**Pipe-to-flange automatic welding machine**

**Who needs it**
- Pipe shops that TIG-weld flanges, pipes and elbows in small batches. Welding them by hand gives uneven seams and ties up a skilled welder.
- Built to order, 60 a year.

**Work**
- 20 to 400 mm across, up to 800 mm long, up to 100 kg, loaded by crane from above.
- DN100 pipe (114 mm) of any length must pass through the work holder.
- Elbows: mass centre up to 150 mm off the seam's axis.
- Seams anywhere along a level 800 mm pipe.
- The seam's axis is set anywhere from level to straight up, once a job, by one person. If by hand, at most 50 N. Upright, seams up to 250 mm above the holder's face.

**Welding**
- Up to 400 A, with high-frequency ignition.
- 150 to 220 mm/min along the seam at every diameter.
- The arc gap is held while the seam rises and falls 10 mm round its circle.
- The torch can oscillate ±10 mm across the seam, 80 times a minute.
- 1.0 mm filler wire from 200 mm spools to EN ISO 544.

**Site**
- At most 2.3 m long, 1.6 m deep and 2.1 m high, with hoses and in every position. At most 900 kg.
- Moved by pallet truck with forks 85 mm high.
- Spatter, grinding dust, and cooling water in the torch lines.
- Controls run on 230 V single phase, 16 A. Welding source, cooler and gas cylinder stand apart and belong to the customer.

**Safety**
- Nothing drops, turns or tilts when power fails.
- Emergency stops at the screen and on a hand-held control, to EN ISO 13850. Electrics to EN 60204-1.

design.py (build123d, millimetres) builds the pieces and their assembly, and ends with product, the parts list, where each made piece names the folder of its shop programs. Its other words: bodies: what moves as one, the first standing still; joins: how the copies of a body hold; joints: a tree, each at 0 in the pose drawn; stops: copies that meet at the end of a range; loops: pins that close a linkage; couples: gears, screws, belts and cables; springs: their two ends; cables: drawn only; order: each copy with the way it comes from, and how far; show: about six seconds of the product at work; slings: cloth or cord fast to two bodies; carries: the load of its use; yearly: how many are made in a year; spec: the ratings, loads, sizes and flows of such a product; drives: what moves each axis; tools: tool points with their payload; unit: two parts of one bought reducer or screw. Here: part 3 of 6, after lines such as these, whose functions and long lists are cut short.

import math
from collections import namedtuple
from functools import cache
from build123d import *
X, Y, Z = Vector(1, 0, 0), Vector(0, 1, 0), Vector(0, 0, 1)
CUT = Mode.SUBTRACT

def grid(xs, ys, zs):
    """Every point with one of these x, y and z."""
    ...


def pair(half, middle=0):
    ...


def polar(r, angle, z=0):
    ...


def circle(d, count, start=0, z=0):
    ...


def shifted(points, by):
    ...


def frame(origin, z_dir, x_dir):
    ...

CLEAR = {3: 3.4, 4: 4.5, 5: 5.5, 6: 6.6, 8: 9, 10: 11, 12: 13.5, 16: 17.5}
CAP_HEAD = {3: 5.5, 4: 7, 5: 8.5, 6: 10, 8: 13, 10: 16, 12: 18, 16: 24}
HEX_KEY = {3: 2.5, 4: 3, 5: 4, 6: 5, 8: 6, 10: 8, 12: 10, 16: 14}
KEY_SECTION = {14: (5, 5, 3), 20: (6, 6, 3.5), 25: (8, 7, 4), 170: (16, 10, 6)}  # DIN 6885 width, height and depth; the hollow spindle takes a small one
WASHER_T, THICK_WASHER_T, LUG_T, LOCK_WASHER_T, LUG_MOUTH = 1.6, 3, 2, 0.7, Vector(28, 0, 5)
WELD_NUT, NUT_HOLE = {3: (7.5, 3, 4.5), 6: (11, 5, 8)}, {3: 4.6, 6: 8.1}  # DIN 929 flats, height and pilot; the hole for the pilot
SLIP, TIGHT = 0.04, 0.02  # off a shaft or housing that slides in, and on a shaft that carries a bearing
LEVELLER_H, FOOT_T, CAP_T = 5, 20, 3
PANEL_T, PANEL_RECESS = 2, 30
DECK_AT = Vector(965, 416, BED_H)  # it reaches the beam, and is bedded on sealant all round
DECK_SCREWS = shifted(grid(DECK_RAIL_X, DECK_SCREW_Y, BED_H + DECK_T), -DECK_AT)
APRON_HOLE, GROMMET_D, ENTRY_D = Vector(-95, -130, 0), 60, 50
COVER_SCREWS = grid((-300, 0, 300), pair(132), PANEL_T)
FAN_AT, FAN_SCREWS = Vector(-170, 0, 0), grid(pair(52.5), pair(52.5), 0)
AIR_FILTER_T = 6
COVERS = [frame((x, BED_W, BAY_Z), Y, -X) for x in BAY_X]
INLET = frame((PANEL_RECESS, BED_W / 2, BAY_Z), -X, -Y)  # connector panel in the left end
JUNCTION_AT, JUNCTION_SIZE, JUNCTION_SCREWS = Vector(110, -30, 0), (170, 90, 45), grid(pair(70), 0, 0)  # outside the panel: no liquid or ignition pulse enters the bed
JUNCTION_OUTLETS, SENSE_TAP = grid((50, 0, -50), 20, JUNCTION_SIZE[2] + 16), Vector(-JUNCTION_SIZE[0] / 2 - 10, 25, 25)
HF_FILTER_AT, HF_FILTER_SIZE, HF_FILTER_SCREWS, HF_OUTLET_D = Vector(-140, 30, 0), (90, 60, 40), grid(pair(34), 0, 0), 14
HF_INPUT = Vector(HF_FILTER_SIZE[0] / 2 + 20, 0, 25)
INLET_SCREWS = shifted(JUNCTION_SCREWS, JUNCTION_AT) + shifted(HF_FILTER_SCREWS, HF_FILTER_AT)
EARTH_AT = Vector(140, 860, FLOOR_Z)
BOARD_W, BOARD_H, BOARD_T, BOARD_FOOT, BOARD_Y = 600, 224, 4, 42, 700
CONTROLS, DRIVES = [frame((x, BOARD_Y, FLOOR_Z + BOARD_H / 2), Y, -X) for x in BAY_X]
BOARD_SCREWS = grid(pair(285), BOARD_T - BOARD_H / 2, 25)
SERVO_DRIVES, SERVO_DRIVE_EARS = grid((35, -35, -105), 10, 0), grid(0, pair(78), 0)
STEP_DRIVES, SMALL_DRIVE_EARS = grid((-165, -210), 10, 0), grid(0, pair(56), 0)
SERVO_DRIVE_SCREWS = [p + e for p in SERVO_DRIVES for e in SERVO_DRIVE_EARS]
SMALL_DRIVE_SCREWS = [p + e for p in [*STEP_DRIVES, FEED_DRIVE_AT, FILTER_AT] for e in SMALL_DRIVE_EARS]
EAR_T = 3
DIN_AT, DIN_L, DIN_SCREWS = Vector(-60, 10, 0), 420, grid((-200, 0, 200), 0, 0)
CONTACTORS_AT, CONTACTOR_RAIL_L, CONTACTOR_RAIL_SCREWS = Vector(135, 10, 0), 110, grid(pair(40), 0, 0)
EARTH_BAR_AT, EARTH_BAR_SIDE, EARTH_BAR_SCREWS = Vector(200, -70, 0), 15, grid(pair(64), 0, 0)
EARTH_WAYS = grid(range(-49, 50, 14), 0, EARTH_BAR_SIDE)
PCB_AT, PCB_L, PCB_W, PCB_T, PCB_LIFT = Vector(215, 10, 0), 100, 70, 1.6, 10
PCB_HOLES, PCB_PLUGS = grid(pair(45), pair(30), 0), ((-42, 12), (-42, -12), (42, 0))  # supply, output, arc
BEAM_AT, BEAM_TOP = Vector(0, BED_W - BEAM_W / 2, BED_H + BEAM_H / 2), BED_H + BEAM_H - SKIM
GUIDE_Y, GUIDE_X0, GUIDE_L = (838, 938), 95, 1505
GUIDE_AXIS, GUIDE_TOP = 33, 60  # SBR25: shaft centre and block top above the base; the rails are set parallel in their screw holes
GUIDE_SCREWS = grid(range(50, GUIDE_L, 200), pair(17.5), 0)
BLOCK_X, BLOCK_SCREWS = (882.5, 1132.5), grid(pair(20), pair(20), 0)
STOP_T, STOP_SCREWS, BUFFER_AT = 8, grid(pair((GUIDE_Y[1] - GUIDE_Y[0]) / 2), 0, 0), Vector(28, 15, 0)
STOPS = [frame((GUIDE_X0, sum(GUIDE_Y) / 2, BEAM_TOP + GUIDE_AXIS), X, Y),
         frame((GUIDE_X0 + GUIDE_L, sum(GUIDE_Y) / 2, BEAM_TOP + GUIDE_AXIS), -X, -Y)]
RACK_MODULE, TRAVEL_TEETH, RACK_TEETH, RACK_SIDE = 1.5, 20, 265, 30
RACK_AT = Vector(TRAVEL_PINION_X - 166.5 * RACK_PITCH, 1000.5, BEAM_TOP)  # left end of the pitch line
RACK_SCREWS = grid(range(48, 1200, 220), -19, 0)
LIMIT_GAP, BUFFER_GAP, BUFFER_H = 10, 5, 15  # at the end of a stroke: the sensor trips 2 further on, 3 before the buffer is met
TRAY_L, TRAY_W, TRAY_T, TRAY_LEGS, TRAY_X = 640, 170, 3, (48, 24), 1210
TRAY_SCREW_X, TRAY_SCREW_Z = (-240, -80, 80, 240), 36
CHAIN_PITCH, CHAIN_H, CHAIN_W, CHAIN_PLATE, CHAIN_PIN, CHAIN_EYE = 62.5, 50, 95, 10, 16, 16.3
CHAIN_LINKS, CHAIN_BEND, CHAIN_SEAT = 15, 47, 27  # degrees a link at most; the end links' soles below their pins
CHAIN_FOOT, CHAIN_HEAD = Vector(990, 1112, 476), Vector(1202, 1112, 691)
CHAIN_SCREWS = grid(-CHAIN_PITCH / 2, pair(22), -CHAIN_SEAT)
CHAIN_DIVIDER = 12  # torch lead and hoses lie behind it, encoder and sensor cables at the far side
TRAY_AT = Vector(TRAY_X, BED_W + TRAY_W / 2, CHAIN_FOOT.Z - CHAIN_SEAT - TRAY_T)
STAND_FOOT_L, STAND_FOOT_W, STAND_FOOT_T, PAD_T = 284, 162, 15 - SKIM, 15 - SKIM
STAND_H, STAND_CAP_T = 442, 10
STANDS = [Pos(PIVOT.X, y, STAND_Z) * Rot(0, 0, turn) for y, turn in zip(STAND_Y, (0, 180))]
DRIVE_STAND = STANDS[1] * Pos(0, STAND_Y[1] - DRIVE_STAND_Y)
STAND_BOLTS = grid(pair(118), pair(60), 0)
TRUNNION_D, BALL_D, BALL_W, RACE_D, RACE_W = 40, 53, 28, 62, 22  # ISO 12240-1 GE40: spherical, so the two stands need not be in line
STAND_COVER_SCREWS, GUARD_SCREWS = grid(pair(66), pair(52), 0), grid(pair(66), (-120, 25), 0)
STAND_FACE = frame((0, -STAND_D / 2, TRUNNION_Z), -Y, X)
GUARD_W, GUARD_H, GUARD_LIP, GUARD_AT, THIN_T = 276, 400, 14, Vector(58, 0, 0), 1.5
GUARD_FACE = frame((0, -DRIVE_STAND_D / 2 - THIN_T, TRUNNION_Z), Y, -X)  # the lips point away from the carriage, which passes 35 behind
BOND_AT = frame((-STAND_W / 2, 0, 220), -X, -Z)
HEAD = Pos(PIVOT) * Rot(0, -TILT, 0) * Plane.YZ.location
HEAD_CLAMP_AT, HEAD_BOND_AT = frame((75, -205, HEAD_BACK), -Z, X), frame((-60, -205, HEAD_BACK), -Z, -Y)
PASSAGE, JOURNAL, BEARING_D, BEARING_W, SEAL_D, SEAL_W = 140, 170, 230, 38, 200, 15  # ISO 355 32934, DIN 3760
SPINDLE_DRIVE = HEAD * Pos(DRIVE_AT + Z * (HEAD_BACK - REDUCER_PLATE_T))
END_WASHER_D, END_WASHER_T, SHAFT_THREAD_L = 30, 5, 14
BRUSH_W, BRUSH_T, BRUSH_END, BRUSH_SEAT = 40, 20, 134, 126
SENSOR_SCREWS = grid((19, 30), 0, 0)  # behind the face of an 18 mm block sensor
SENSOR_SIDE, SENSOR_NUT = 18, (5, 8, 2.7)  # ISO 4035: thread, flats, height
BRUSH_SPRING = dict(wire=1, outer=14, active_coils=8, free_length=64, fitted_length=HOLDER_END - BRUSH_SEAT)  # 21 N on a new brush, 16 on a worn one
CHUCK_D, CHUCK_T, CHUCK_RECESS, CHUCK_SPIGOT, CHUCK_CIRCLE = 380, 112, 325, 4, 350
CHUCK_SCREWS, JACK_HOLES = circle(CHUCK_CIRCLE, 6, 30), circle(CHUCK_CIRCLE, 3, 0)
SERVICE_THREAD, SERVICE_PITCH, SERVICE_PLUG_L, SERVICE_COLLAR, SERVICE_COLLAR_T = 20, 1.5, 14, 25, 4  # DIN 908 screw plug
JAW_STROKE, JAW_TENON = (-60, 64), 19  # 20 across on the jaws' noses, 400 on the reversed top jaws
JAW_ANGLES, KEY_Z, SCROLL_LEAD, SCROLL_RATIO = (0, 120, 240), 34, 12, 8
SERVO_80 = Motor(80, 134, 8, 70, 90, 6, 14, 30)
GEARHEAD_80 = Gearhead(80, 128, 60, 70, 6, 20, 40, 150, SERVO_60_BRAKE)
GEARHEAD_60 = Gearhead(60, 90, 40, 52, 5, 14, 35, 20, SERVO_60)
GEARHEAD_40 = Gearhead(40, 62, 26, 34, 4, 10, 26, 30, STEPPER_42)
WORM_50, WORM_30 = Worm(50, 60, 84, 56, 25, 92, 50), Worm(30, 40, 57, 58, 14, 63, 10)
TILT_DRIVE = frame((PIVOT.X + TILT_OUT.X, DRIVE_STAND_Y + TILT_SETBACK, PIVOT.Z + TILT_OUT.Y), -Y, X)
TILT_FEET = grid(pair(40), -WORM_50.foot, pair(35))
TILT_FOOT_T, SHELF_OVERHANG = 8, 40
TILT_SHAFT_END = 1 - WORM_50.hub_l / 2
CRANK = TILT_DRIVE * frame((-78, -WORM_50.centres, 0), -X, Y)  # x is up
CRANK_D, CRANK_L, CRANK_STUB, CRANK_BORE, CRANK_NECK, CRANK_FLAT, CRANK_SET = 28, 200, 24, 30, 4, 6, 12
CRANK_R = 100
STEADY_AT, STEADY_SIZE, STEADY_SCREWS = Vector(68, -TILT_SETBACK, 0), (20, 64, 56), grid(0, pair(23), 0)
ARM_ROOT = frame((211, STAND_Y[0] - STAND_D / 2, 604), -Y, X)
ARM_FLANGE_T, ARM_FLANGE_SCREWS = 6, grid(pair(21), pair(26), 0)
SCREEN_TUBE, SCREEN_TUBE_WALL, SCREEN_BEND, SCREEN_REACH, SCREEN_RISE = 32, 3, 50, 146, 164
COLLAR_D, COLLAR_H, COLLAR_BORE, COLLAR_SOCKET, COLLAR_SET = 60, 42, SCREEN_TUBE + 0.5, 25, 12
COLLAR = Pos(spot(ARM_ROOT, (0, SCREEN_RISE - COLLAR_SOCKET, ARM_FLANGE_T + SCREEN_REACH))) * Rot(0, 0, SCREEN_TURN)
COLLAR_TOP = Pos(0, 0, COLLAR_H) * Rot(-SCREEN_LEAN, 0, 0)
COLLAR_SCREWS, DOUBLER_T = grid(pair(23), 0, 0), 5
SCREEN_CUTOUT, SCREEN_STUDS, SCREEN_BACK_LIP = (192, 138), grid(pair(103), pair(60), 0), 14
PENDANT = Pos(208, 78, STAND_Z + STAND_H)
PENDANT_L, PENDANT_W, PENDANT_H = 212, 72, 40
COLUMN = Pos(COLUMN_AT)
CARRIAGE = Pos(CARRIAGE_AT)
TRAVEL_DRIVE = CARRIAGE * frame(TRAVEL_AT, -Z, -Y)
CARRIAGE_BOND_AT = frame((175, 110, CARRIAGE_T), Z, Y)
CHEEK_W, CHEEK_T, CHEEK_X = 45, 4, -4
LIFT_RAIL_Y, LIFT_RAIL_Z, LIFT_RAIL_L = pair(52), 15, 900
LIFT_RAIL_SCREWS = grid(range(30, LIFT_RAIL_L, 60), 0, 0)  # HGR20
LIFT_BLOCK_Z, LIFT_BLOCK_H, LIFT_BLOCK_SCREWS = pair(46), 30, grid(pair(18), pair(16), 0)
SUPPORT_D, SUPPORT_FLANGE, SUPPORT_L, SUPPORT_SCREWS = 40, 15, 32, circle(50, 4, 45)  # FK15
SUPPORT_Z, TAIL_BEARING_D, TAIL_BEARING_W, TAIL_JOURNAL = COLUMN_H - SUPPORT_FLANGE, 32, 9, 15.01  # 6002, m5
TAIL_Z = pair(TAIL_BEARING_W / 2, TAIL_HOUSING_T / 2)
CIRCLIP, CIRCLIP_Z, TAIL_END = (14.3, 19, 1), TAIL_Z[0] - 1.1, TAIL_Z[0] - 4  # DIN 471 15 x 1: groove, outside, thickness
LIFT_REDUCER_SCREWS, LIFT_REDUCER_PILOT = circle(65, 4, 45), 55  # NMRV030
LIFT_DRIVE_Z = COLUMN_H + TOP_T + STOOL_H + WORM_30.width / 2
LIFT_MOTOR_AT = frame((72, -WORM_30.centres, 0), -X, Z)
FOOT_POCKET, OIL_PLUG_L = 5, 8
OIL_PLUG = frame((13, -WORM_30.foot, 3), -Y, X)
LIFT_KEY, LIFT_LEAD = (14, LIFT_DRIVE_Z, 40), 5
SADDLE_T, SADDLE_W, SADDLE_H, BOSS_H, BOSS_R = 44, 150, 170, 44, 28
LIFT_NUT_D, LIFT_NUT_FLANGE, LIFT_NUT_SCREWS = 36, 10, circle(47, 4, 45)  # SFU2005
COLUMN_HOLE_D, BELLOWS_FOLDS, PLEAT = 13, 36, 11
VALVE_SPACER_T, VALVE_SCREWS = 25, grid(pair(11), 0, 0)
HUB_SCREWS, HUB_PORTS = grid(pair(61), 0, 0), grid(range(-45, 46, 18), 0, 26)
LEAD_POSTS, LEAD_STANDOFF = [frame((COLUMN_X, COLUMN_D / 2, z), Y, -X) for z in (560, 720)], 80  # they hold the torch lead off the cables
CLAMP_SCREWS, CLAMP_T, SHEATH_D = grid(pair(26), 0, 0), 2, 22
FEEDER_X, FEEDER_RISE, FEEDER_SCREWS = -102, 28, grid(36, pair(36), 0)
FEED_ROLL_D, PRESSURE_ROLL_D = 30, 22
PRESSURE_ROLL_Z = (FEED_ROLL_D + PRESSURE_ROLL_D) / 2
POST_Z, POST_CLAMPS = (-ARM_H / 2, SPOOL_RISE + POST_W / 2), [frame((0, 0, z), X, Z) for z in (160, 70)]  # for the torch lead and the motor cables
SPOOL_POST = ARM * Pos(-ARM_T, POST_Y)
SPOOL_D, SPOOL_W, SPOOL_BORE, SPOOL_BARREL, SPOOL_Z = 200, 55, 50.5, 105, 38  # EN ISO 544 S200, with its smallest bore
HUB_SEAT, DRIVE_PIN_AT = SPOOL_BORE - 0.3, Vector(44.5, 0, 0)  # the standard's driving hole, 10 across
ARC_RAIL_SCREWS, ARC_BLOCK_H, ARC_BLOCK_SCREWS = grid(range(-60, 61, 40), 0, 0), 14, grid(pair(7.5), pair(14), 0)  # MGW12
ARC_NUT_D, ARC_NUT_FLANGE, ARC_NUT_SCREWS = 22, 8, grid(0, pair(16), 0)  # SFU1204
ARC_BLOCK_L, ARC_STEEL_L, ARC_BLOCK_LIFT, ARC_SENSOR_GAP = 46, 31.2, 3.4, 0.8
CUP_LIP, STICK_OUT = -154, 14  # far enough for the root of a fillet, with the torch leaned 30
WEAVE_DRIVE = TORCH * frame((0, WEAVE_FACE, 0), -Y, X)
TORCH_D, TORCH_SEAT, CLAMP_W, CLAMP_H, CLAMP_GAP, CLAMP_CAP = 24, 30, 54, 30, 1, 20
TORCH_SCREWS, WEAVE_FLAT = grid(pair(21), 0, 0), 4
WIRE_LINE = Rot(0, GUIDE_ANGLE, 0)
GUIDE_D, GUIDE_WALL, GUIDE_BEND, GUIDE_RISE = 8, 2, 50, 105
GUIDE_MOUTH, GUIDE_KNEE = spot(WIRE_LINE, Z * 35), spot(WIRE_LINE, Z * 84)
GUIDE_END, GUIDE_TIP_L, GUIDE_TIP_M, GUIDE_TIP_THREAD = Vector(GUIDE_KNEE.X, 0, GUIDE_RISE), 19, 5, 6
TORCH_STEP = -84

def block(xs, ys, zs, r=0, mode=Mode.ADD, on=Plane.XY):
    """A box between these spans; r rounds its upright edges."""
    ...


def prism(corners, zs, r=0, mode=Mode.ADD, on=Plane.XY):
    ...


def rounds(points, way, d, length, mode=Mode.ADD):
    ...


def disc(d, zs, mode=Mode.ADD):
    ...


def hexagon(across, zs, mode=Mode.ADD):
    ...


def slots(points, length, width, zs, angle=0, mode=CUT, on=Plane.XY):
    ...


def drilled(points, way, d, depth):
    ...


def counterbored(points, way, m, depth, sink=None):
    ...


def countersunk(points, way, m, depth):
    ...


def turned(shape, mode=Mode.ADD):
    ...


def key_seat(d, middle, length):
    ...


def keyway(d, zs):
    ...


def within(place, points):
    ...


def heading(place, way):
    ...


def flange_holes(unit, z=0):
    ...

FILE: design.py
def make_wire_guide():
    """A bent tube that leads the liner down to the tip."""
    with BuildPart() as part:
        with BuildLine() as path:
            FilletPolyline(GUIDE_END, GUIDE_KNEE, GUIDE_MOUTH, radius=GUIDE_BEND)
        with BuildSketch(Plane(GUIDE_END)):
            Circle(GUIDE_D / 2)
            Circle(GUIDE_D / 2 - GUIDE_WALL, mode=CUT)
        sweep(path=path.line)
        drilled([GUIDE_MOUTH], heading(WIRE_LINE, Z), GUIDE_TIP_M, GUIDE_TIP_THREAD + 2)
    return part.part


# Bought parts, to their catalogue sizes

@cache
def make_screw(name):
    standard, size = name.split(" M")
    m, length = map(int, size.split("x"))
    tip = [(0, -length), (m, -length, min(0.12 * m, 0.6))]
    with BuildPart() as part:
        if standard == "ISO4762":
            turned([*tip, (m, 0), (CAP_HEAD[m], 0), (CAP_HEAD[m], m, 0.1 * m), (0, m)])
            hexagon(HEX_KEY[m], (0.45 * m, m), CUT)
        elif standard == "ISO7380":
            turned([*tip, (m, 0), (1.9 * m, 0), (1.9 * m, 0.1 * m), (1.5 * m, 0.36 * m), (0.85 * m, 0.55 * m), (0, 0.55 * m)])
            hexagon(0.62 * m, (0.15 * m, m), CUT)
        elif standard == "ISO10642":
            turned([*tip, (m, -0.62 * m), (2.24 * m, 0), (0, 0)])
            hexagon(0.62 * m, (-0.4 * m, 0), CUT)
        else:
            turned([*tip, (m, 0), (0, 0)])
            hexagon(0.5 * m, (-0.5 * m, 0), CUT)
    return part.part


@cache
def make_washer(bore, d, t):
    with BuildPart() as part:
        disc(d, (0, t))
        disc(bore, (0, t), CUT)
    return part.part


@cache
def make_nut(m, across, height):
    with BuildPart() as part:
        hexagon(across, (0, height))
        disc(m, (0, height), CUT)
    return part.part


def make_weld_nut(m):
    across, height, pilot = WELD_NUT[m]
    with BuildPart() as part:
        hexagon(across, (0, height))
        disc(pilot, (-0.7, 0))
        disc(m, (-0.7, height), CUT)
    return part.part


def make_brake_nut():
    with BuildPart() as part:
        turned([(0, 0), (21.8, 0), (21.8, 1.5), (14.5, 3), (14.5, 13.5, 1), (0, 13.5)])
        hexagon(15, (0, 10))
        disc(10, (0, 13.5), CUT)
    return part.part


def make_key(d, middle, length):
    width, height, depth = KEY_SECTION[d]
    with BuildPart() as part:
        slots([(0, middle)], length, width, (d / 2 - depth, d / 2 - depth + height), 90, Mode.ADD, Plane.YZ)
    return part.part


def make_service_plug():
    with BuildPart() as part:
        turned([(0, -SERVICE_PLUG_L), (SERVICE_THREAD, -SERVICE_PLUG_L, 0.6), (SERVICE_THREAD, 0), (SERVICE_COLLAR, 0),
                (SERVICE_COLLAR, SERVICE_COLLAR_T, 0.5), (0, SERVICE_COLLAR_T)])
        hexagon(10, (-3.5, SERVICE_COLLAR_T), CUT)
    return part.part


def make_dowel(d, length):
    with BuildPart() as part:
        turned([(0, 0), (d, 0, 0.1 * d), (d, length, 0.1 * d), (0, length)])
    return part.part


def make_leveller():
    with BuildPart() as part:
        turned([(0, 0), (20, 0), (20, 55, 1), (0, 55)])
        hexagon(65, (0, LEVELLER_H))
    return part.part


def make_grommet(t, d=GROMMET_D, wall=4):
    with BuildPart() as part:
        turned([(d - 2 * wall, -2), (d + 0.75 * wall, -2), (d + 0.75 * wall, 0), (d, 0), (d, t),
                (d + 2 * wall, t), (d + 2 * wall, t + 0.75 * wall, wall / 4), (d - 2 * wall, t + 0.75 * wall, wall / 4)])
    return part.part


def make_cable_entry(t, d, lines, ways):
    """A grommet whose membrane closes round each cable."""
    with BuildPart() as part:
        add(make_grommet(t, d))
        disc(d - 1, (t, t + 2))
        for name, size in lines.items():
            drilled([ways[name]], Z, size, t + 2)
    return part.part


def make_torch_junction():
    wide, high, deep = JUNCTION_SIZE
    with BuildPart() as part:
        block(pair(wide / 2), pair(high / 2), (0, deep), 6)
        rounds(JUNCTION_OUTLETS, -Z, 18, 16)
        rounds([SENSE_TAP], X, 12, 10)
        for xs, d, bore in (((-60, -25, 10), 14, 6), (55, 30, 13)):  # the source's hoses and lead plug in here
            rounds(grid(xs, -22, deep), Z, d, 16)
            drilled(grid(xs, -22, deep), Z, bore, 16)
        drilled(JUNCTION_SCREWS, Z, 5, 10)
    return part.part


def make_ignition_filter():
    wide, high, deep = HF_FILTER_SIZE
    with BuildPart() as part:
        block(pair(wide / 2), pair(high / 2), (0, deep), 4)
        rounds([HF_INPUT], -X, 14, 20)
        disc(HF_OUTLET_D, (-12, 0))
        drilled(HF_FILTER_SCREWS, Z, 5, 10)
    return part.part


def make_air_filter():
    with BuildPart() as part:
        block(pair(62), pair(62), (0, AIR_FILTER_T), 6)
        slots(grid(0, range(-42, 43, 12), 0), 92, 9, (0, AIR_FILTER_T))  # its mat is left out
        drilled(FAN_SCREWS, Z, CLEAR[4], AIR_FILTER_T)
    return part.part


def make_earth_bar():
    with BuildPart() as part:
        block(pair(EARTH_BAR_SCREWS[1].X + 6), pair(EARTH_BAR_SIDE / 2), (0, EARTH_BAR_SIDE))
        rounds(shifted(EARTH_WAYS, Vector(0, 1, -1) * EARTH_BAR_SIDE / 2), Y, 8, 4)
        drilled(EARTH_WAYS, -Z, 9, 12)
        drilled(EARTH_BAR_SCREWS, Z, CLEAR[4], EARTH_BAR_SIDE)
    return part.part


@cache
def make_bulkhead(thread, head, height, depth, bore):
    """A socket through a panel whose face is z = 0."""
    with BuildPart() as part:
        turned([(bore, -depth), (thread, -depth, 1), (thread, 0), (head, 0), (head, 4, 1), (thread, 4), (thread, height, 1), (bore, height)])
    return part.part


@cache
def make_gland():
    with BuildPart() as part:
        turned([(0, -8), (16, -8), (16, 0), (15.2, 0), (15.2, 5.5), (21.2, 5.5), (21.2, 19), (15.2, 25), (0, 25)])
        hexagon(19, (0, 3.5))
        disc(10, (-8, 25), CUT)
    return part.part


def make_main_switch():
    with BuildPart() as part:
        disc(22, (-45, 0))
        block(pair(32), pair(32), (0, 6), 5)
        disc(44, (6, 14))
        block(pair(6), pair(24), (14, 28), 3)
    return part.part


def make_stop_button():
    with BuildPart() as part:
        turned([(0, -36), (22, -36), (22, 0), (29, 0), (29, 7), (18, 7), (18, 13), (32, 13), (32, 22, 3), (0, 22)])
    return part.part

def make_fan():
    with BuildPart() as part:
        block(pair(60), pair(60), (-38, 0), 6)
        disc(114, (-38, 0), CUT)
        disc(46, (-38, -4))
        block(pair(58), pair(3), (-38, -35))
        with Locations(*[Rot(0, 0, 72 * k) * Pos(37, 0, -19) * Rot(35, 0, 0) for k in range(5)]):
            Box(34, 26, 1.5)
        drilled(FAN_SCREWS, -Z, 4, 10)
    return part.part


def drive_case(w, h, depth, ears):
    """A panel-mounted drive with its heat sink and two plug-in terminal strips."""
    block(pair(w / 2), pair(ears[1].Y + 6), (0, EAR_T))
    block(pair(w / 2), pair(h / 2), (EAR_T, depth), 2)
    for y in range(12 - h // 2, h // 2 - 10, 12):
        block((w / 2 - 8, w / 2), (y, y + 6), (EAR_T + 4, depth), mode=CUT)
    for y in pair(h / 4):
        block((-10, 2), pair(h / 5, y), (depth, depth + 10))
    drilled(ears, Z, CLEAR[4], EAR_T)


def make_servo_drive():
    with BuildPart() as part:
        drive_case(56, 142, 145, SERVO_DRIVE_EARS)
    return part.part


@cache
def make_small_drive():
    with BuildPart() as part:
        drive_case(34, 100, 76, SMALL_DRIVE_EARS)
    return part.part


def make_mains_filter():
    with BuildPart() as part:
        block(pair(26), pair(62), (0, EAR_T), 4)
        block(pair(26), pair(46), (EAR_T, 45), 4)
        for y in pair(34):
            block(pair(16), pair(7, y), (45, 55))
        drilled(SMALL_DRIVE_EARS, Z, CLEAR[4], EAR_T)
    return part.part


def make_din_rail(length, holes):
    half = [(13.5, 0), (13.5, 6.5), (17.5, 6.5), (17.5, 7.5), (12.5, 7.5), (12.5, 1)]  # EN 60715, 35 x 7.5
    with BuildPart() as part:
        prism(half + [(-y, z) for y, z in reversed(half)], pair(length / 2), on=Plane.YZ)
        drilled(holes, Z, CLEAR[4], 1)
    return part.part


def make_din_module(w, h, depth, poles):
    """A device clipped on the rail, with a row of screw terminals above and below."""
    with BuildPart() as part:
        block(pair(w / 2), pair(h / 2), (3, depth - 16))
        block(pair(w / 2), pair(h / 2 - 16), (depth - 16, depth))
        block(pair(w / 2), pair(17.5), (3, 7.5), mode=CUT)
        drilled(grid([w * ((k + 0.5) / poles - 0.5) for k in range(poles)], pair(h / 2 - 8), depth - 16), -Z, 3.6, 4)
    return part.part


def make_standoff(m, across, length):
    with BuildPart() as part:
        hexagon(across, (0, length))
        disc(m, (-m - 2, 0))
        disc(m, (length - 2 * m - 1, length), CUT)
    return part.part


def make_lug():
    with BuildPart() as part:
        slots([(8, 0)], 30, 14, (0, LUG_T), mode=Mode.ADD)
        rounds([LUG_MOUTH], -X, 10, 16)
        disc(6.4, (0, LUG_T), CUT)
    return part.part


def make_guide_rail():
    half = [(27.5, 0), (27.5, 6), (10.5, 6), (10.5, 10), (4, 19), (4, 23)]
    with BuildPart() as part:
        prism(half + [(-y, z) for y, z in reversed(half)], (0, GUIDE_L), on=Plane.YZ)
        rounds([Z * GUIDE_AXIS], X, 25, GUIDE_L)
        drilled(GUIDE_SCREWS, Z, CLEAR[6], 6)
        drilled(grid((0, GUIDE_L - 16), 0, GUIDE_AXIS), X, 8, 16)
    return part.part


def make_carriage_block():
    with BuildPart() as part:
        block(pair(32.5), pair(30), (GUIDE_TOP - 47, GUIDE_TOP))
        drilled([(-32.5, 0, GUIDE_AXIS)], X, 25 + SLIP, 65)
        prism([(-13, 12), (13, 12), (5, 26), (-5, 26)], pair(32.5), mode=CUT, on=Plane.YZ)
        drilled(shifted(BLOCK_SCREWS, Z * GUIDE_TOP), -Z, 6, 12)
        drilled([(0, -30, GUIDE_AXIS)], Y, 6, 3)
    return part.part


def make_buffer():
    with BuildPart() as part:
        turned([(0, -STOP_T), (5, -STOP_T), (5, 0), (15, 0), (15, BUFFER_H, 2), (0, BUFFER_H)])
    return part.part


@cache
def make_block_sensor():
    """Its face is x = 0 and looks to -x."""
    with BuildPart() as part:
        block((0, 36), pair(SENSOR_SIDE / 2), (0, SENSOR_SIDE), 1.5)
        drilled(SENSOR_SCREWS, Z, CLEAR[3], SENSOR_SIDE)
    return part.part


@cache
def make_barrel_sensor():
    with BuildPart() as part:
        turned([(0, 0), (5, 0, 0.3), (5, 20), (4, 20), (4, 25), (0, 25)])
    return part.part


@cache
def make_signal_hub():
    with BuildPart() as part:
        block(pair(67), pair(14), (0, 5), 4)
        block(pair(55), pair(14), (5, 18), 2)
        rounds(HUB_PORTS, -Z, 12, 8)
        drilled(HUB_SCREWS, Z, CLEAR[4], 5)
    return part.part


def make_saddle_clamp(w, h):
    r = min(w, h) // 3
    with BuildPart() as part:
        block(pair(32), pair(9), (0, CLAMP_T))
        block(pair(w / 2 + CLAMP_T), (-20, h + CLAMP_T), pair(9), r + CLAMP_T, on=Plane.XZ)
        block(pair(w / 2), (-20, h), pair(9), r, CUT, Plane.XZ)
        block(pair(32), pair(9), (-20, 0), mode=CUT)
        drilled(CLAMP_SCREWS, Z, CLEAR[5], CLAMP_T)
    return part.part


def make_lead_clamp():
    with BuildPart() as part:
        add(make_saddle_clamp(SHEATH_D, CLAMP_T + SHEATH_D))
        block(pair(SHEATH_D / 2), pair(9), (0, CLAMP_T))
    return part.part


def chain_cheeks():
    """Cranked side plates: inside at the pin on the origin, outside at the next."""
    r, outer = CHAIN_H / 2, CHAIN_W / 2
    for side in (-1, 1):
        span = lambda a, b: sorted((side * (outer - a), side * (outer - b)))
        block((r + 1, CHAIN_PITCH - r - 1), pair(r), span(0, CHAIN_PLATE))
        for x, zs in ((0, span(CHAIN_PLATE / 2 + 0.1, CHAIN_PLATE)), (CHAIN_PITCH, span(0, CHAIN_PLATE / 2 - 0.1))):
            block(sorted((x, CHAIN_PITCH / 2)), pair(r), zs)
            rounds([(x, 0, zs[0])], Z, CHAIN_H, zs[1] - zs[0])
    drilled([(0, 0, -outer)], Z, CHAIN_PIN, CHAIN_W)
    drilled([(CHAIN_PITCH, 0, -outer)], Z, CHAIN_EYE, CHAIN_W)


def make_chain_link():
    with BuildPart() as part:
        chain_cheeks()
        for y in pair(CHAIN_H / 2 - 2.5):
            block(pair(11, CHAIN_PITCH / 2), pair(2.5, y), pair(CHAIN_W / 2 - CHAIN_PLATE))
        block(pair(11, CHAIN_PITCH / 2), pair(CHAIN_H / 2), pair(1.5, -CHAIN_DIVIDER))
    return part.part


def make_chain_end():
    with BuildPart() as part:
        chain_cheeks()
        block(pair(11, CHAIN_PITCH / 2), (-CHAIN_SEAT, 6 - CHAIN_SEAT), pair(CHAIN_W / 2 - CHAIN_PLATE))
        countersunk([(-p.X, p.Z + 6, p.Y) for p in CHAIN_SCREWS], -Y, 6, 6)
    return part.part


def make_chain_clamp(w, eye):
    # strain relief, pegged into an end link's free eyes; its rubber pads are left out
    with BuildPart() as part:
        block(pair(6), (-14, 18), pair(w / 2))
        block(pair(6), (-8, 12), pair(CHAIN_W / 2 - CHAIN_PLATE - 1), mode=CUT)
        for side in (-1, 1):
            rounds([Z * side * w / 2], Z * side, eye + 0.08, CHAIN_PLATE / 2 - 0.5)
    return part.part


def make_chain_pin():
    with BuildPart() as part:
        turned([(0, -CHAIN_PLATE), (CHAIN_PIN, -CHAIN_PLATE, 0.5), (CHAIN_PIN, 0.1), (CHAIN_PIN + 2, 0.1), (CHAIN_PIN + 2, 1.5, 0.5), (0, 1.5)])
    return part.part


def make_bellows(length):
    """A pleated cover round three sides of the lift; the pleats flatten as it is drawn out."""
    depth = math.sqrt(PLEAT ** 2 - (length / (2 * BELLOWS_FOLDS)) ** 2)
    with BuildPart() as part:
        for k in range(2 * BELLOWS_FOLDS + 1):
            x, y, wall = depth * (k % 2) - SADDLE_T, 78 - depth * (k % 2), 3
            with BuildSketch(Plane.XY.offset(length * k / (2 * BELLOWS_FOLDS))):
                Polygon((CHEEK_X - 1, y), (x, y), (x, -y), (CHEEK_X - 1, -y), (CHEEK_X - 1, wall - y), (x + wall, wall - y),
                        (x + wall, y - wall), (CHEEK_X - 1, y - wall), align=None)
        loft(ruled=True)
    return part.part


def rotor_shape(motor, gap=0.0):
    shaft, drum = motor.shaft + gap / 10, motor.side / 2 + gap
    return [(0, motor.shaft_l), (shaft, motor.shaft_l, 0.5), (shaft, gap - 12), (drum, gap - 12), (drum, -0.55 * motor.length - gap),
            (shaft, -0.55 * motor.length - gap), (shaft, 8 - motor.length - gap), (0, 8 - motor.length - gap)]


def plug_at(motor, k):
    """The mouth of a motor's power (0) or encoder (1) socket."""
    return Vector(0, motor.side / 2 + 10, -motor.length * (0.55, 0.88)[k])


def make_motor_case(motor, plugs=2):
    half, cap = motor.side / 2, -0.76 * motor.length
    with BuildPart() as part:
        block(pair(half), pair(half), (-motor.flange, 0), 4)
        block(pair(half - 0.6), pair(half - 0.6), (cap, -motor.flange), 4)
        block(pair(half), pair(half), (-motor.length, cap), 4)
        for p in flange_holes(motor):
            reach = CAP_HEAD[motor.screw] / 2 + 1
            block(pair(2 * reach, p.X + math.copysign(reach, p.X)), pair(2 * reach, p.Y + math.copysign(reach, p.Y)),
                  (-motor.length, -motor.flange), reach, CUT)
        turned([(0, 0), (motor.pilot - SLIP, 0), (motor.pilot - SLIP, 2, 0.4), (0, 2)])
        rounds([plug_at(motor, k) for k in range(plugs)], -Y, motor.side / 4, 12)
        drilled(flange_holes(motor), -Z, CLEAR[motor.screw], motor.flange)
        turned(rotor_shape(motor, 0.5), CUT)
    return part.part


def motor_key(motor, zs, mode=Mode.ADD):
    block((0, 0.64 * motor.shaft), pair(0.18 * motor.shaft), zs, mode=mode)


def make_motor_rotor(motor, keyed=True):
    with BuildPart() as part:
        turned(rotor_shape(motor))
        if keyed:
            motor_key(motor, (6, motor.shaft_l - 2))
    return part.part


def make_gearhead_case(unit):
    motor, back = unit.motor, -unit.length
    with BuildPart() as part:
        turned([(0, back), (unit.d - 1, back), (unit.d - 1, back / 4), (unit.d, back / 4), (unit.d, 0, 0.5), (unit.pilot - SLIP, 0),
                (unit.pilot - SLIP, 2, 0.4), (0, 2)])
        block(pair(motor.side / 2), pair(motor.side / 2), (back, back + 20), 4)
        disc(unit.shaft + 4.05, (-12, 2), CUT)
        disc(0.6 * unit.d + 1, (back + 5.95, -11.5), CUT)
        disc(motor.shaft + 8, (back, back + 6), CUT)
        disc(motor.pilot, (back, back + 3), CUT)
        drilled(flange_holes(unit), -Z, unit.screw, 2 * unit.screw + 1)
        drilled(flange_holes(motor, back), Z, motor.screw, 2 * motor.screw + 1)
    return part.part


def make_gearhead_output(unit, key=None):
    with BuildPart() as part:
        turned([(0, unit.shaft_l), (unit.shaft - TIGHT, unit.shaft_l, 0.5), (unit.shaft - TIGHT, 4 if key else 2), (unit.shaft + 4, 4 if key else 2),
                (unit.shaft + 4, -12), (0.6 * unit.d, -12), (0.6 * unit.d, -unit.length / 2), (0, -unit.length / 2)])
        if key:
            key_seat(*key)
            disc(unit.screw, (unit.shaft_l - 14, unit.shaft_l), CUT)
        else:
            block(pair(5), (WEAVE_FLAT, 6), (8, unit.shaft_l), mode=CUT)
    return part.part


def make_gearhead_input(unit):
    back, motor = -unit.length, unit.motor
    with BuildPart() as part:
        disc(0.6 * unit.d + 0.9, (back + 6, back + motor.shaft_l + 3))
        disc(0.2 * unit.d, (back + motor.shaft_l, -unit.length / 2 - 0.5))
        disc(motor.shaft, (back, back + motor.shaft_l + 1), CUT)
        motor_key(motor, (back, back + motor.shaft_l), CUT)
    return part.part


def worm_case(unit, boss):
    """The output axis is z; the worm lies along x, below it."""
    disc(2 * unit.half, pair(unit.width / 2))
    block(pair(unit.half), (-unit.foot, 0), pair(unit.width / 2))
    disc(boss, pair(unit.hub_l / 2 - 0.5))


def worm_room(unit):
    disc(unit.bore + 12.05, pair(unit.hub_l / 2), CUT)
    disc(1.5 * unit.centres + 1, pair(10.2), CUT)
    drilled([(-unit.half + 6, -unit.centres, 0)], X, 0.5 * unit.centres, 2 * unit.half - 12)


def make_tilt_reducer():
    unit = WORM_50
    with BuildPart() as part:
        worm_case(unit, 68)
        block(pair(unit.half), (-unit.foot, TILT_FOOT_T - unit.foot), pair(43))
        rounds([(-74, -unit.centres, 0)], X, 48, 138)
        worm_room(unit)
        drilled([(-74, -unit.centres, 0)], X, 14.05, 22)
        drilled(TILT_FEET, Y, CLEAR[8], TILT_FOOT_T)
    return part.part


def make_lift_reducer():
    unit, face = WORM_30, LIFT_MOTOR_AT.position
    with BuildPart() as part:
        worm_case(unit, LIFT_REDUCER_PILOT - SLIP)
        for z in pair(unit.width / 2 - 3):
            block(pair(unit.half), (0, unit.half), pair(3, z))
        for x in (-26, 0, 26):
            block(pair(9, x), (-unit.foot, FOOT_POCKET - unit.foot), pair(20), mode=CUT)
        rounds([OIL_PLUG.position], Y, 18, FOOT_POCKET)
        drilled([OIL_PLUG.position], Y, 10, OIL_PLUG_L)
        rounds([face], -X, 52, face.X - unit.half)
        rounds([(-unit.half, -unit.centres, 0)], -X, 36, 3)
        block(pair(40), pair(40), (0, 12), 6, on=Plane(LIFT_MOTOR_AT))
        worm_room(unit)
        drilled([face], -X, SERVO_80.pilot, 3)
        drilled([face], -X, 24.05, 39)
        drilled([face - X * 19.95], -X, 32.05, 9.1)
        drilled(within(LIFT_MOTOR_AT, flange_holes(SERVO_80)), -X, 6, 12)
        drilled(shifted(LIFT_REDUCER_SCREWS, Z * -unit.width / 2), Z, 6, 11)
        drilled(shifted(LIFT_REDUCER_SCREWS, Z * unit.width / 2), -Z, 6, 11)
    return part.part


def make_oil_plug():
    with BuildPart() as part:
        turned([(0, -OIL_PLUG_L), (10, -OIL_PLUG_L, 0.5), (10, 0), (14, 0), (14, 3, 0.5), (0, 3)])
        hexagon(5, (-2, 3), CUT)
    return part.part


def make_worm_wheel(unit):
    with BuildPart() as part:
        disc(unit.bore + 12, pair(unit.hub_l / 2))
        disc(1.5 * unit.centres, pair(10))
        disc(unit.bore, pair(unit.hub_l / 2), CUT)
        keyway(unit.bore, pair(unit.hub_l / 2))
    return part.part


def make_tilt_worm():
    with BuildPart() as part:
        turned([(0, -131), (24, -131), (24, -25), (14 - TIGHT, -25), (14 - TIGHT, 26, 0.5), (0, 26)])
        block((CRANK_FLAT, 8), pair(7), (2, 26), mode=CUT)
    return part.part


def make_lift_worm():
    with BuildPart() as part:
        turned([(0, 31), (14, 31), (14, 4), (24, 4), (24, 20), (32, 20), (32, 29), (24, 29), (24, 38), (14, 38), (14, 105), (0, 105)])
        motor_key(SERVO_80, (0, SERVO_80.shaft_l), CUT)
    return part.part


def make_hand_crank():
    grip = X * -CRANK_R
    with BuildPart() as part:
        turned([(0, 0), (30, 0, 1), (30, 30, 1), (0, 30)])
        slots([grip / 2], CRANK_R + 20, 20, (18, 28), mode=Mode.ADD)
        rounds([grip + Z * 28], Z, 10, 8)
        rounds([grip + Z * 36], Z, 20, 60)
        disc(14, (0, CRANK_STUB + 1), CUT)
        drilled([Z * CRANK_SET], X, 6, 15)
    return part.part


def make_trunnion_race():
    with BuildPart() as part:
        turned([(0, -RACE_W / 2), (RACE_D, -RACE_W / 2, 1), (RACE_D, RACE_W / 2, 1), (0, RACE_W / 2)])
        Sphere(BALL_D / 2 + 0.03, mode=CUT)
    return part.part


def make_trunnion_ball():
    with BuildPart() as part:
        Sphere(BALL_D / 2)
        turned([(TRUNNION_D, -BALL_W / 2, 0.6), (RACE_D, -BALL_W / 2), (RACE_D, BALL_W / 2), (TRUNNION_D, BALL_W / 2, 0.6)], Mode.INTERSECT)
    return part.part


def make_bearing_cone():
    """With its rollers; z = 0 is the narrow face."""
    with BuildPart() as part:
        turned([(JOURNAL, 0, 1), (198, 0), (204, 4), (215, 31), (203, 33), (203, BEARING_W), (JOURNAL, BEARING_W, 2)])
    return part.part


def make_bearing_cup():
    with BuildPart() as part:
        turned([(204.1, 0), (BEARING_D, 0, 2), (BEARING_D, 31, 1), (215.1, 31), (204.1, 4)])
    return part.part


def make_lip_seal():
    with BuildPart() as part:
        turned([(BEARING_D, 0, 0.5), (BEARING_D, SEAL_W), (SEAL_D + 3, SEAL_W), (SEAL_D - 0.8, 5), (SEAL_D - 0.8, 4), (SEAL_D + 7, 3), (SEAL_D + 9, SEAL_W - 3),
                (BEARING_D - 6, SEAL_W - 3), (BEARING_D - 6, 0)])
    return part.part


def make_brush():
    with BuildPart() as part:
        block((90, BRUSH_END), pair(BRUSH_W / 2), (0, BRUSH_T))
        disc(SEAL_D, (0, BRUSH_T), CUT)
        drilled([(BRUSH_SEAT, 0, BRUSH_T / 2)], X, BRUSH_SPRING["outer"] + 0.5, BRUSH_END)
    return part.part


def jaw_section(gap):
    """Half a master jaw across its slot, then the other half."""
    half = [(25 + gap, 72), (25 + gap, 86 + gap), (16 + gap, 86 + gap), (16 + gap, 99 - gap), (25 + gap, 99 - gap), (25 + gap, CHUCK_T + 4)]
    return half + [(-y, z) for y, z in reversed(half)]


def make_chuck_body():
    with BuildPart() as part:
        turned([(PASSAGE, 6), (CHUCK_RECESS, 6), (CHUCK_RECESS, 0, 1), (CHUCK_D, 0, 1), (CHUCK_D, CHUCK_T, 3), (PASSAGE, CHUCK_T, 2)])
        turned([(179.9, 49.9), (321, 49.9), (321, 72), (179.9, 72)], CUT)
        for angle in JAW_ANGLES:
            prism(jaw_section(0.05), (0, CHUCK_D), mode=CUT, on=Plane.YZ.rotated((0, 0, angle)))
            for r, d, depth in ((CHUCK_D / 2, 34, 30), (CHUCK_D / 2, 28, 85), (CHUCK_D / 2 - 36, 34, 49)):
                drilled([polar(r, angle + 60, KEY_Z)], -polar(1, angle + 60), d, depth)
        drilled(CHUCK_SCREWS, Z, 16, 28)
    return part.part


def make_chuck_scroll():
    with BuildPart() as part:
        turned([(180, 50), (206, 50), (206, 51.5), (320, 51.5), (320, 71.9), (180, 71.9)])
    return part.part


def make_chuck_pinion():
    with BuildPart() as part:
        turned([(0, -84.9), (33.9, -84.9, 3), (33.9, -36.1), (27.9, -36.1), (27.9, -29.9), (33.9, -29.9), (33.9, -3, 1), (0, -3)])
        block(pair(8.5), pair(8.5), (-25, 0), mode=CUT)
    return part.part


def make_master_jaw():
    with BuildPart() as part:
        prism(jaw_section(0), (PASSAGE / 2, CHUCK_D / 2 - 10), on=Plane.YZ)
        for side in (-1, 1):
            prism([(PASSAGE / 2, 4 * side), (PASSAGE / 2 + 15, 26 * side), (PASSAGE / 2, 26 * side)], (70, CHUCK_T + 4), mode=CUT)
        block(pair(JAW_TENON / 2, 128), pair(25), (CHUCK_T + 4, CHUCK_T + 7))
        drilled(grid((98, 158), 0, CHUCK_T + 4), -Z, 16, 24)
    return part.part


def make_top_jaw():
    with BuildPart() as part:
        prism([(-62, 0), (62, 0), (62, 62), (10, 62), (10, 46), (-28, 46), (-28, 30), (-62, 30)], pair(25), on=Plane.XZ)
        for side in (-1, 1):
            prism([(62, 4 * side), (47, 26 * side), (62, 26 * side)], (0, 62), mode=CUT)
        block(pair(JAW_TENON / 2, 2), pair(25), (0, 4), mode=CUT)
        drilled(grid(pair(30, 2), 0, 0), Z, CLEAR[16], 62)
        drilled(grid(pair(30, 2), 0, 14), Z, 26, 62)
    return part.part


def make_touch_panel():
    with BuildPart() as part:
        block(pair(110), pair(76), (-6, 0), 5)
        chamfer(part.faces().sort_by(Axis.Z)[0].edges(), 2)
        block(pair(SCREEN_CUTOUT[0] / 2 - 0.5), pair(SCREEN_CUTOUT[1] / 2 - 0.5), (0, 30), 2)
        block(pair(82), pair(48), (-6, -3), mode=CUT)
        rounds(SCREEN_STUDS, Z, 3, 7)
    return part.part


def make_touch_glass():
    with BuildPart() as part:
        block(pair(82), pair(48), (-4.5, -3))
    return part.part


def make_pendant_case():
    with BuildPart() as part:
        block(pair(PENDANT_L / 2), pair(PENDANT_W / 2), (0, PENDANT_H), 8)
        fillet(part.faces().sort_by(Axis.Z)[0].edges(), 4)
    return part.part


def make_pendant_keypad():
    with BuildPart() as part:
        block(pair(PENDANT_L / 2 - 2), pair(PENDANT_W / 2 - 2), (0, 1.5), 6)
        rounds(grid(range(-80, 81, 32), pair(16), 1.5), Z, 16, 2)
    return part.part


def make_pendant_collar():
    with BuildPart() as part:
        turned([(0, 0), (30, 0), (30, 20, 2), (0, 20)])
    return part.part


def make_pendant_button():
    with BuildPart() as part:
        turned([(0, 20), (14, 20), (14, 23), (26, 23), (26, 32, 3), (0, 32)])
    return part.part


def make_pendant_plug():
    with BuildPart() as part:
        turned([(0, 0), (26, 0), (26, 16, 1), (20, 16), (20, 36), (14, 46), (0, 46)])
    return part.part


def make_lift_rail():
    with BuildPart() as part:
        prism(rail_section(20, 17.5), (0, LIFT_RAIL_L), on=Plane.YZ)
        counterbored(shifted(LIFT_RAIL_SCREWS, Z * 17.5), -Z, 5, 17.5, 8.5)
    return part.part


def rail_section(w, h):
    half = [(w / 2, 0), (w / 2, 0.35 * h), (w / 2 - 0.12 * h, 0.5 * h), (w / 2 - 0.12 * h, 0.62 * h), (w / 2, 0.77 * h), (w / 2, h)]
    return half + [(-y, z) for y, z in reversed(half)]


def make_lift_block():
    with BuildPart() as part:
        block(pair(25.25), pair(22), (4.6, LIFT_BLOCK_H))
        block(pair(38.75), pair(21), (4.6, LIFT_BLOCK_H - 1))
        prism(rail_section(20.08, 17.54), pair(40), mode=CUT, on=Plane.YZ)
        drilled(shifted(LIFT_BLOCK_SCREWS, Z * LIFT_BLOCK_H), -Z, 5, 6)
    return part.part


def make_lift_screw():
    neck, top = SUPPORT_Z + SUPPORT_L + 10, LIFT_DRIVE_Z + 30
    with BuildPart() as part:
        turned([(0, TAIL_END), (TAIL_JOURNAL, TAIL_END, 0.5), (TAIL_JOURNAL, CIRCLIP_Z), (CIRCLIP[0], CIRCLIP_Z), (CIRCLIP[0], TAIL_Z[0]),
                (TAIL_JOURNAL, TAIL_Z[0]), (TAIL_JOURNAL, TAIL_Z[1]), (20, TAIL_Z[1]), (20, SUPPORT_Z), (15, SUPPORT_Z),
                (15, neck), (14 - TIGHT, neck), (14 - TIGHT, top, 1), (0, top)])
        key_seat(*LIFT_KEY)
    return part.part


def make_lift_nut():
    with BuildPart() as part:
        disc(58, (-LIFT_NUT_FLANGE, 0))
        block(pair(30), pair(22), (-LIFT_NUT_FLANGE, 0), mode=Mode.INTERSECT)
        disc(LIFT_NUT_D - SLIP, (0, 41))
        disc(20.06, (-LIFT_NUT_FLANGE, 41), CUT)
        drilled(LIFT_NUT_SCREWS, -Z, CLEAR[6], LIFT_NUT_FLANGE)
    return part.part


def make_screw_support():
    with BuildPart() as part:
        block(pair(26), pair(26), (0, SUPPORT_FLANGE), 10)
        disc(SUPPORT_D - SLIP, (SUPPORT_FLANGE, SUPPORT_L - 0.5))
        disc(21, (0, SUPPORT_L), CUT)
        disc(26.05, (6.95, 25.05), CUT)
        counterbored(SUPPORT_SCREWS, Z, 5, SUPPORT_FLANGE, 6)
    return part.part


def make_support_rings():
    with BuildPart() as part:
        turned([(15, 0), (20, 0), (20, 7), (26, 7), (26, 25), (20, 25), (20, SUPPORT_L), (15, SUPPORT_L)])
    return part.part


def make_gas_valve():
    with BuildPart() as part:
        block(pair(16), (-24, 10), (0, 30), 2)
        block(pair(14), (10, 38), (1, 33), 4)
        rounds([(0, -24, 17)], -Y, 24, 26)
        rounds([(16, -12, 17)], X, 14, 14)
        drilled(VALVE_SCREWS, Z, CLEAR[5], 30)
    return part.part


def make_clamp_knob():
    with BuildPart() as part:
        turned([(0, -40), (8, -40, 0.6), (8, 0), (20, 0), (20, 12), (40, 14), (40, 26, 2), (0, 26)])
        drilled(circle(46, 6, 0, 12), Z, 14, 14)
    return part.part


def make_wire_spool():
    with BuildPart() as part:
        turned([(SPOOL_BORE, 0), (SPOOL_D, 0), (SPOOL_D, 4), (SPOOL_BARREL, 4), (SPOOL_BARREL, SPOOL_W - 4), (SPOOL_D, SPOOL_W - 4),
                (SPOOL_D, SPOOL_W), (SPOOL_BORE, SPOOL_W)])
        drilled(circle(145, 6), Z, 26, SPOOL_W)
        drilled([DRIVE_PIN_AT], Z, 10, 20)
    return part.part


def make_wire_coil():
    return make_washer(SPOOL_BARREL, SPOOL_D - 16, SPOOL_W - 8)


def make_feeder_body():
    wire = FEED_ROLL_D / 2
    with BuildPart() as part:
        block(pair(45), (-FEEDER_RISE, 42), (8, 18), 4, on=Plane.YZ)
        block((12, 46), pair(43), (-FEEDER_RISE, 5 - FEEDER_RISE))
        rounds([X * 18], X, 37, 28)
        rounds([X * 46], X, 34, 52)
        for y in pair(32):
            block((-6, 8), pair(10, y), pair(6, wire))
        drilled([(0, -45, wire)], Y, 5, 90)
        drilled([X * 8], X, 8.05, 24)
        drilled(shifted(FEEDER_SCREWS, Z * -FEEDER_RISE), Z, CLEAR[5], 5)
    return part.part


def make_feed_roll():
    with BuildPart() as part:
        turned([(0, -9), (14, -9, 1), (14, -5), (FEED_ROLL_D, -5), (FEED_ROLL_D, -0.7), (FEED_ROLL_D - 2.4, 0), (FEED_ROLL_D, 0.7),
                (FEED_ROLL_D, 5), (8, 5), (8, 31.9), (0, 31.9)])
    return part.part


def make_pressure_arm():
    """With its pivot, roll pin, tension spring and knob."""
    with BuildPart() as part:
        prism([(-40, 26), (-8, 19), (8, 19), (40, 28), (40, 38), (-40, 38)], (-10, -5.1), 2, on=Plane.YZ)
        rounds([(-6, -32, 32)], X, 10, 14)
        rounds([(-6, 0, PRESSURE_ROLL_Z)], X, 8, 12)
        rounds([(5.1, 0, PRESSURE_ROLL_Z)], X, 11, 1.5)
        block((-6, 6), (26, 40), (30, 38))
        for d, z, length in ((5, 21, 20), (11, 38, 16), (18, 54, 14)):
            rounds([(0, 33, z)], Z, d, length)
    return part.part


def make_arc_rail():
    with BuildPart() as part:
        prism(rail_section(24, 8.5), (-70, 64.8), on=Plane.YZ)
        counterbored(shifted(ARC_RAIL_SCREWS, Z * 8.5), -Z, 4, 8.5)
    return part.part


def make_arc_block():
    with BuildPart() as part:
        block(pair(ARC_STEEL_L / 2), pair(20), (ARC_BLOCK_LIFT, ARC_BLOCK_H))
        block(pair(ARC_BLOCK_L / 2), pair(19.5), (ARC_BLOCK_LIFT, ARC_BLOCK_H - 0.5))
        prism(rail_section(24.08, 8.54), pair(24), mode=CUT, on=Plane.YZ)
        drilled(shifted(ARC_BLOCK_SCREWS, Z * ARC_BLOCK_H), -Z, 3, 3.6)
    return part.part


def make_arc_nut():
    with BuildPart() as part:
        disc(42, (-ARC_NUT_FLANGE, 0))
        block(pair(12.5), pair(22), (-ARC_NUT_FLANGE, 0), mode=Mode.INTERSECT)
        disc(ARC_NUT_D - SLIP, (0, 27))
        disc(12.06, (-ARC_NUT_FLANGE, 27), CUT)
        drilled(ARC_NUT_SCREWS, -Z, CLEAR[4], ARC_NUT_FLANGE)
    return part.part


def make_torch_body():
    with BuildPart() as part:
        turned([(10, -110), (28, -110), (28, TORCH_STEP, 0.5), (TORCH_D, TORCH_STEP), (TORCH_D, 56, 1), (7, 56), (7, -98), (10, -98)])
    return part.part


def make_gas_lens():
    with BuildPart() as part:
        turned([(3.3, -128), (20, -128), (20, -110), (10, -110), (10, -98), (7, -98), (7, -120), (3.3, -120)])
        drilled(circle(8, 4, 0, -128), Z, 2, 12)
    return part.part


def make_gas_cup():
    with BuildPart() as part:
        turned([(20, -110), (30, -110, 1), (30, -134), (18, CUP_LIP), (13, CUP_LIP), (20, -134)])
    return part.part


def make_back_cap():
    with BuildPart() as part:
        turned([(0, -5), (3.6, -5), (3.6, -70), (6, -70), (6, 40), (7, 40), (7, 56), (9, 56), (9, 68, 1), (0, 68)])
    return part.part


def make_spring_ring(bore, outer, thick):
    with BuildPart() as part:
        add(make_washer(bore, outer, thick))
        block((-outer, 0), pair(2), (0, thick), mode=CUT)
    return part.part


def make_guide_tip():
    with BuildPart() as part:
        turned([(1.2, -GUIDE_TIP_L), (3.5, -GUIDE_TIP_L), (8, -8), (8, 0), (GUIDE_TIP_M, 0), (GUIDE_TIP_M, GUIDE_TIP_THREAD, 0.5), (1.2, GUIDE_TIP_THREAD, 1)])
    return part.part


def make_electrode():
    with BuildPart() as part:
        turned([(0, 0), (0.6, 0), (3.2, 6), (3.2, 150), (0, 150)])
    return part.part


# Screws: size, frame, the points under their heads, and the way they are driven.
# Set screws, and all screws in parts that turn or reverse, go in with medium thread locker.
Screws = namedtuple("Screws", "size place points way")


def screws(size, place, points, way, grip=0):
    """grip: how far the heads stand back from the points."""
    return Screws(size, place, shifted(points, -way * grip), way)


def repeated(places, points):
    return [p for place in places for p in within(place, points)]


HERE = Location()
GUIDES = [Pos(GUIDE_X0, y, BEAM_TOP) for y in GUIDE_Y]
SPINDLE_MOTOR = SPINDLE_DRIVE * Pos(0, 0, -GEARHEAD_80.length) * Rot(0, 0, 90)
TRAVEL_MOTOR = TRAVEL_DRIVE * Pos(0, 0, -GEARHEAD_60.length) * Rot(0, 0, 90)
WEAVE_MOTOR = WEAVE_DRIVE * Pos(0, 0, -GEARHEAD_40.length)
BONDS = [Pos(EARTH_AT), DRIVE_STAND * BOND_AT, HEAD * HEAD_BOND_AT, CARRIAGE * CARRIAGE_BOND_AT]
LEAD_CLAMPS = [*[COLUMN * post * Pos(0, 0, LEAD_STANDOFF) for post in LEAD_POSTS], SPOOL_POST * POST_CLAMPS[0]]
VENTS = [cover * Pos(FAN_AT) for cover in COVERS]
PENDANT_ENDS = [PENDANT * frame((side * PENDANT_L / 2, 0, PENDANT_H / 2), X * side, Y) for side in (-1, 1)]
SCREWS = {
    "Deck screw": screws("ISO10642 M5x12", Pos(DECK_AT), DECK_SCREWS, -Z),
    "Cover screw": screws("ISO7380 M5x10", HERE, repeated(COVERS, COVER_SCREWS), -Y),
    "Fan screw": screws("ISO7380 M4x16", VENTS[1], FAN_SCREWS, -Z, PANEL_T + AIR_FILTER_T),
    "Air filter screw": screws("ISO7380 M4x16", VENTS[0], FAN_SCREWS, -Z, PANEL_T + AIR_FILTER_T),
    "Inlet screw": screws("ISO4762 M5x10", INLET, INLET_SCREWS, Z, PANEL_T),
    "Panel screw": screws("ISO4762 M6x12", HERE, repeated((CONTROLS, DRIVES), BOARD_SCREWS), -Z),
    "Earth screw": screws("ISO4762 M6x12", HERE, [EARTH_AT], -Z, LUG_T + LOCK_WASHER_T),
    "Drive screw": screws("ISO4762 M4x8", DRIVES, SERVO_DRIVE_SCREWS + SMALL_DRIVE_SCREWS, -Z, BOARD_T + EAR_T),
    "DIN rail screw": screws("ISO4762 M4x6", CONTROLS * Pos(DIN_AT), DIN_SCREWS, -Z, BOARD_T + 1),
    "Contactor rail screw": screws("ISO4762 M4x6", DRIVES * Pos(CONTACTORS_AT), CONTACTOR_RAIL_SCREWS, -Z, BOARD_T + 1),
    "Earth bar screw": screws("ISO4762 M4x20", CONTROLS * Pos(EARTH_BAR_AT), EARTH_BAR_SCREWS, -Z, BOARD_T + EARTH_BAR_SIDE),
    "Board screw": screws("ISO4762 M3x6", CONTROLS * Pos(PCB_AT), PCB_HOLES, -Z, BOARD_T + PCB_LIFT + PCB_T),
    "Guide screw": screws("ISO4762 M6x16", HERE, repeated(GUIDES, GUIDE_SCREWS), -Z, 6),
    "Left stop screw": screws("ISO4762 M8x20", STOPS[0], STOP_SCREWS, Z, STOP_T),
    "Right stop screw": screws("ISO4762 M8x20", STOPS[1], STOP_SCREWS, Z, STOP_T),
    "Rack screw": screws("ISO4762 M6x30", Pos(RACK_AT), RACK_SCREWS, -Z, RACK_SIDE - 8),
    "Tray screw": screws("ISO7380 M5x10", Pos(TRAY_AT), grid(TRAY_SCREW_X, -TRAY_W / 2, TRAY_SCREW_Z), -Y, TRAY_T),
    "Chain foot screw": screws("ISO10642 M6x16", Pos(CHAIN_FOOT), CHAIN_SCREWS, -Z, 6),
    "Stand bolt": screws("ISO4762 M12x30", HERE, repeated(STANDS, STAND_BOLTS), -Z, STAND_FOOT_T + 2.5),
    "Bonding screw": screws("ISO4762 M6x10", BONDS[1], [Vector()], -Z, LUG_T + LOCK_WASHER_T),
    "Head bonding screw": screws("ISO4762 M6x10", BONDS[2], [Vector()], -Z, LUG_T + LOCK_WASHER_T),
    "Carriage bonding screw": screws("ISO4762 M6x10", BONDS[3], [Vector()], -Z, LUG_T + LOCK_WASHER_T),
    "Stand cover screw": screws("ISO7380 M5x10", STANDS[0] * STAND_FACE, STAND_COVER_SCREWS, -Z, THIN_T),
    "Guard screw": screws("ISO7380 M5x10", DRIVE_STAND * GUARD_FACE, GUARD_SCREWS, Z),

    "Steady screw": screws("ISO4762 M6x70", DRIVE_STAND * Pos(STEADY_AT), STEADY_SCREWS, -Z, STAND_H + STEADY_SIZE[2] + WASHER_T),
    "Tilt reducer screw": screws("ISO4762 M8x20", TILT_DRIVE, TILT_FEET, -Y, TILT_FOOT_T),
    "Tilt pinion screw": screws("ISO10642 M6x16", TILT_DRIVE, [Z * TILT_SHAFT_END], Z, END_WASHER_T + 1),
    "Crank set screw": screws("ISO4026 M6x8", CRANK, grid(CRANK_FLAT, 0, (CRANK_SET, CRANK_L + CRANK_SET)), -X, 8),
    "Arm flange screw": screws("ISO4762 M6x16", ARM_ROOT, ARM_FLANGE_SCREWS, -Z, ARM_FLANGE_T),
    "Collar set screw": screws("ISO4026 M8x12", COLLAR, [Vector(0, SCREEN_TUBE / 2, COLLAR_SET)], -Y, 12),
    "Collar screw": screws("ISO4762 M6x16", COLLAR * COLLAR_TOP, COLLAR_SCREWS, -Z, THIN_T + DOUBLER_T),
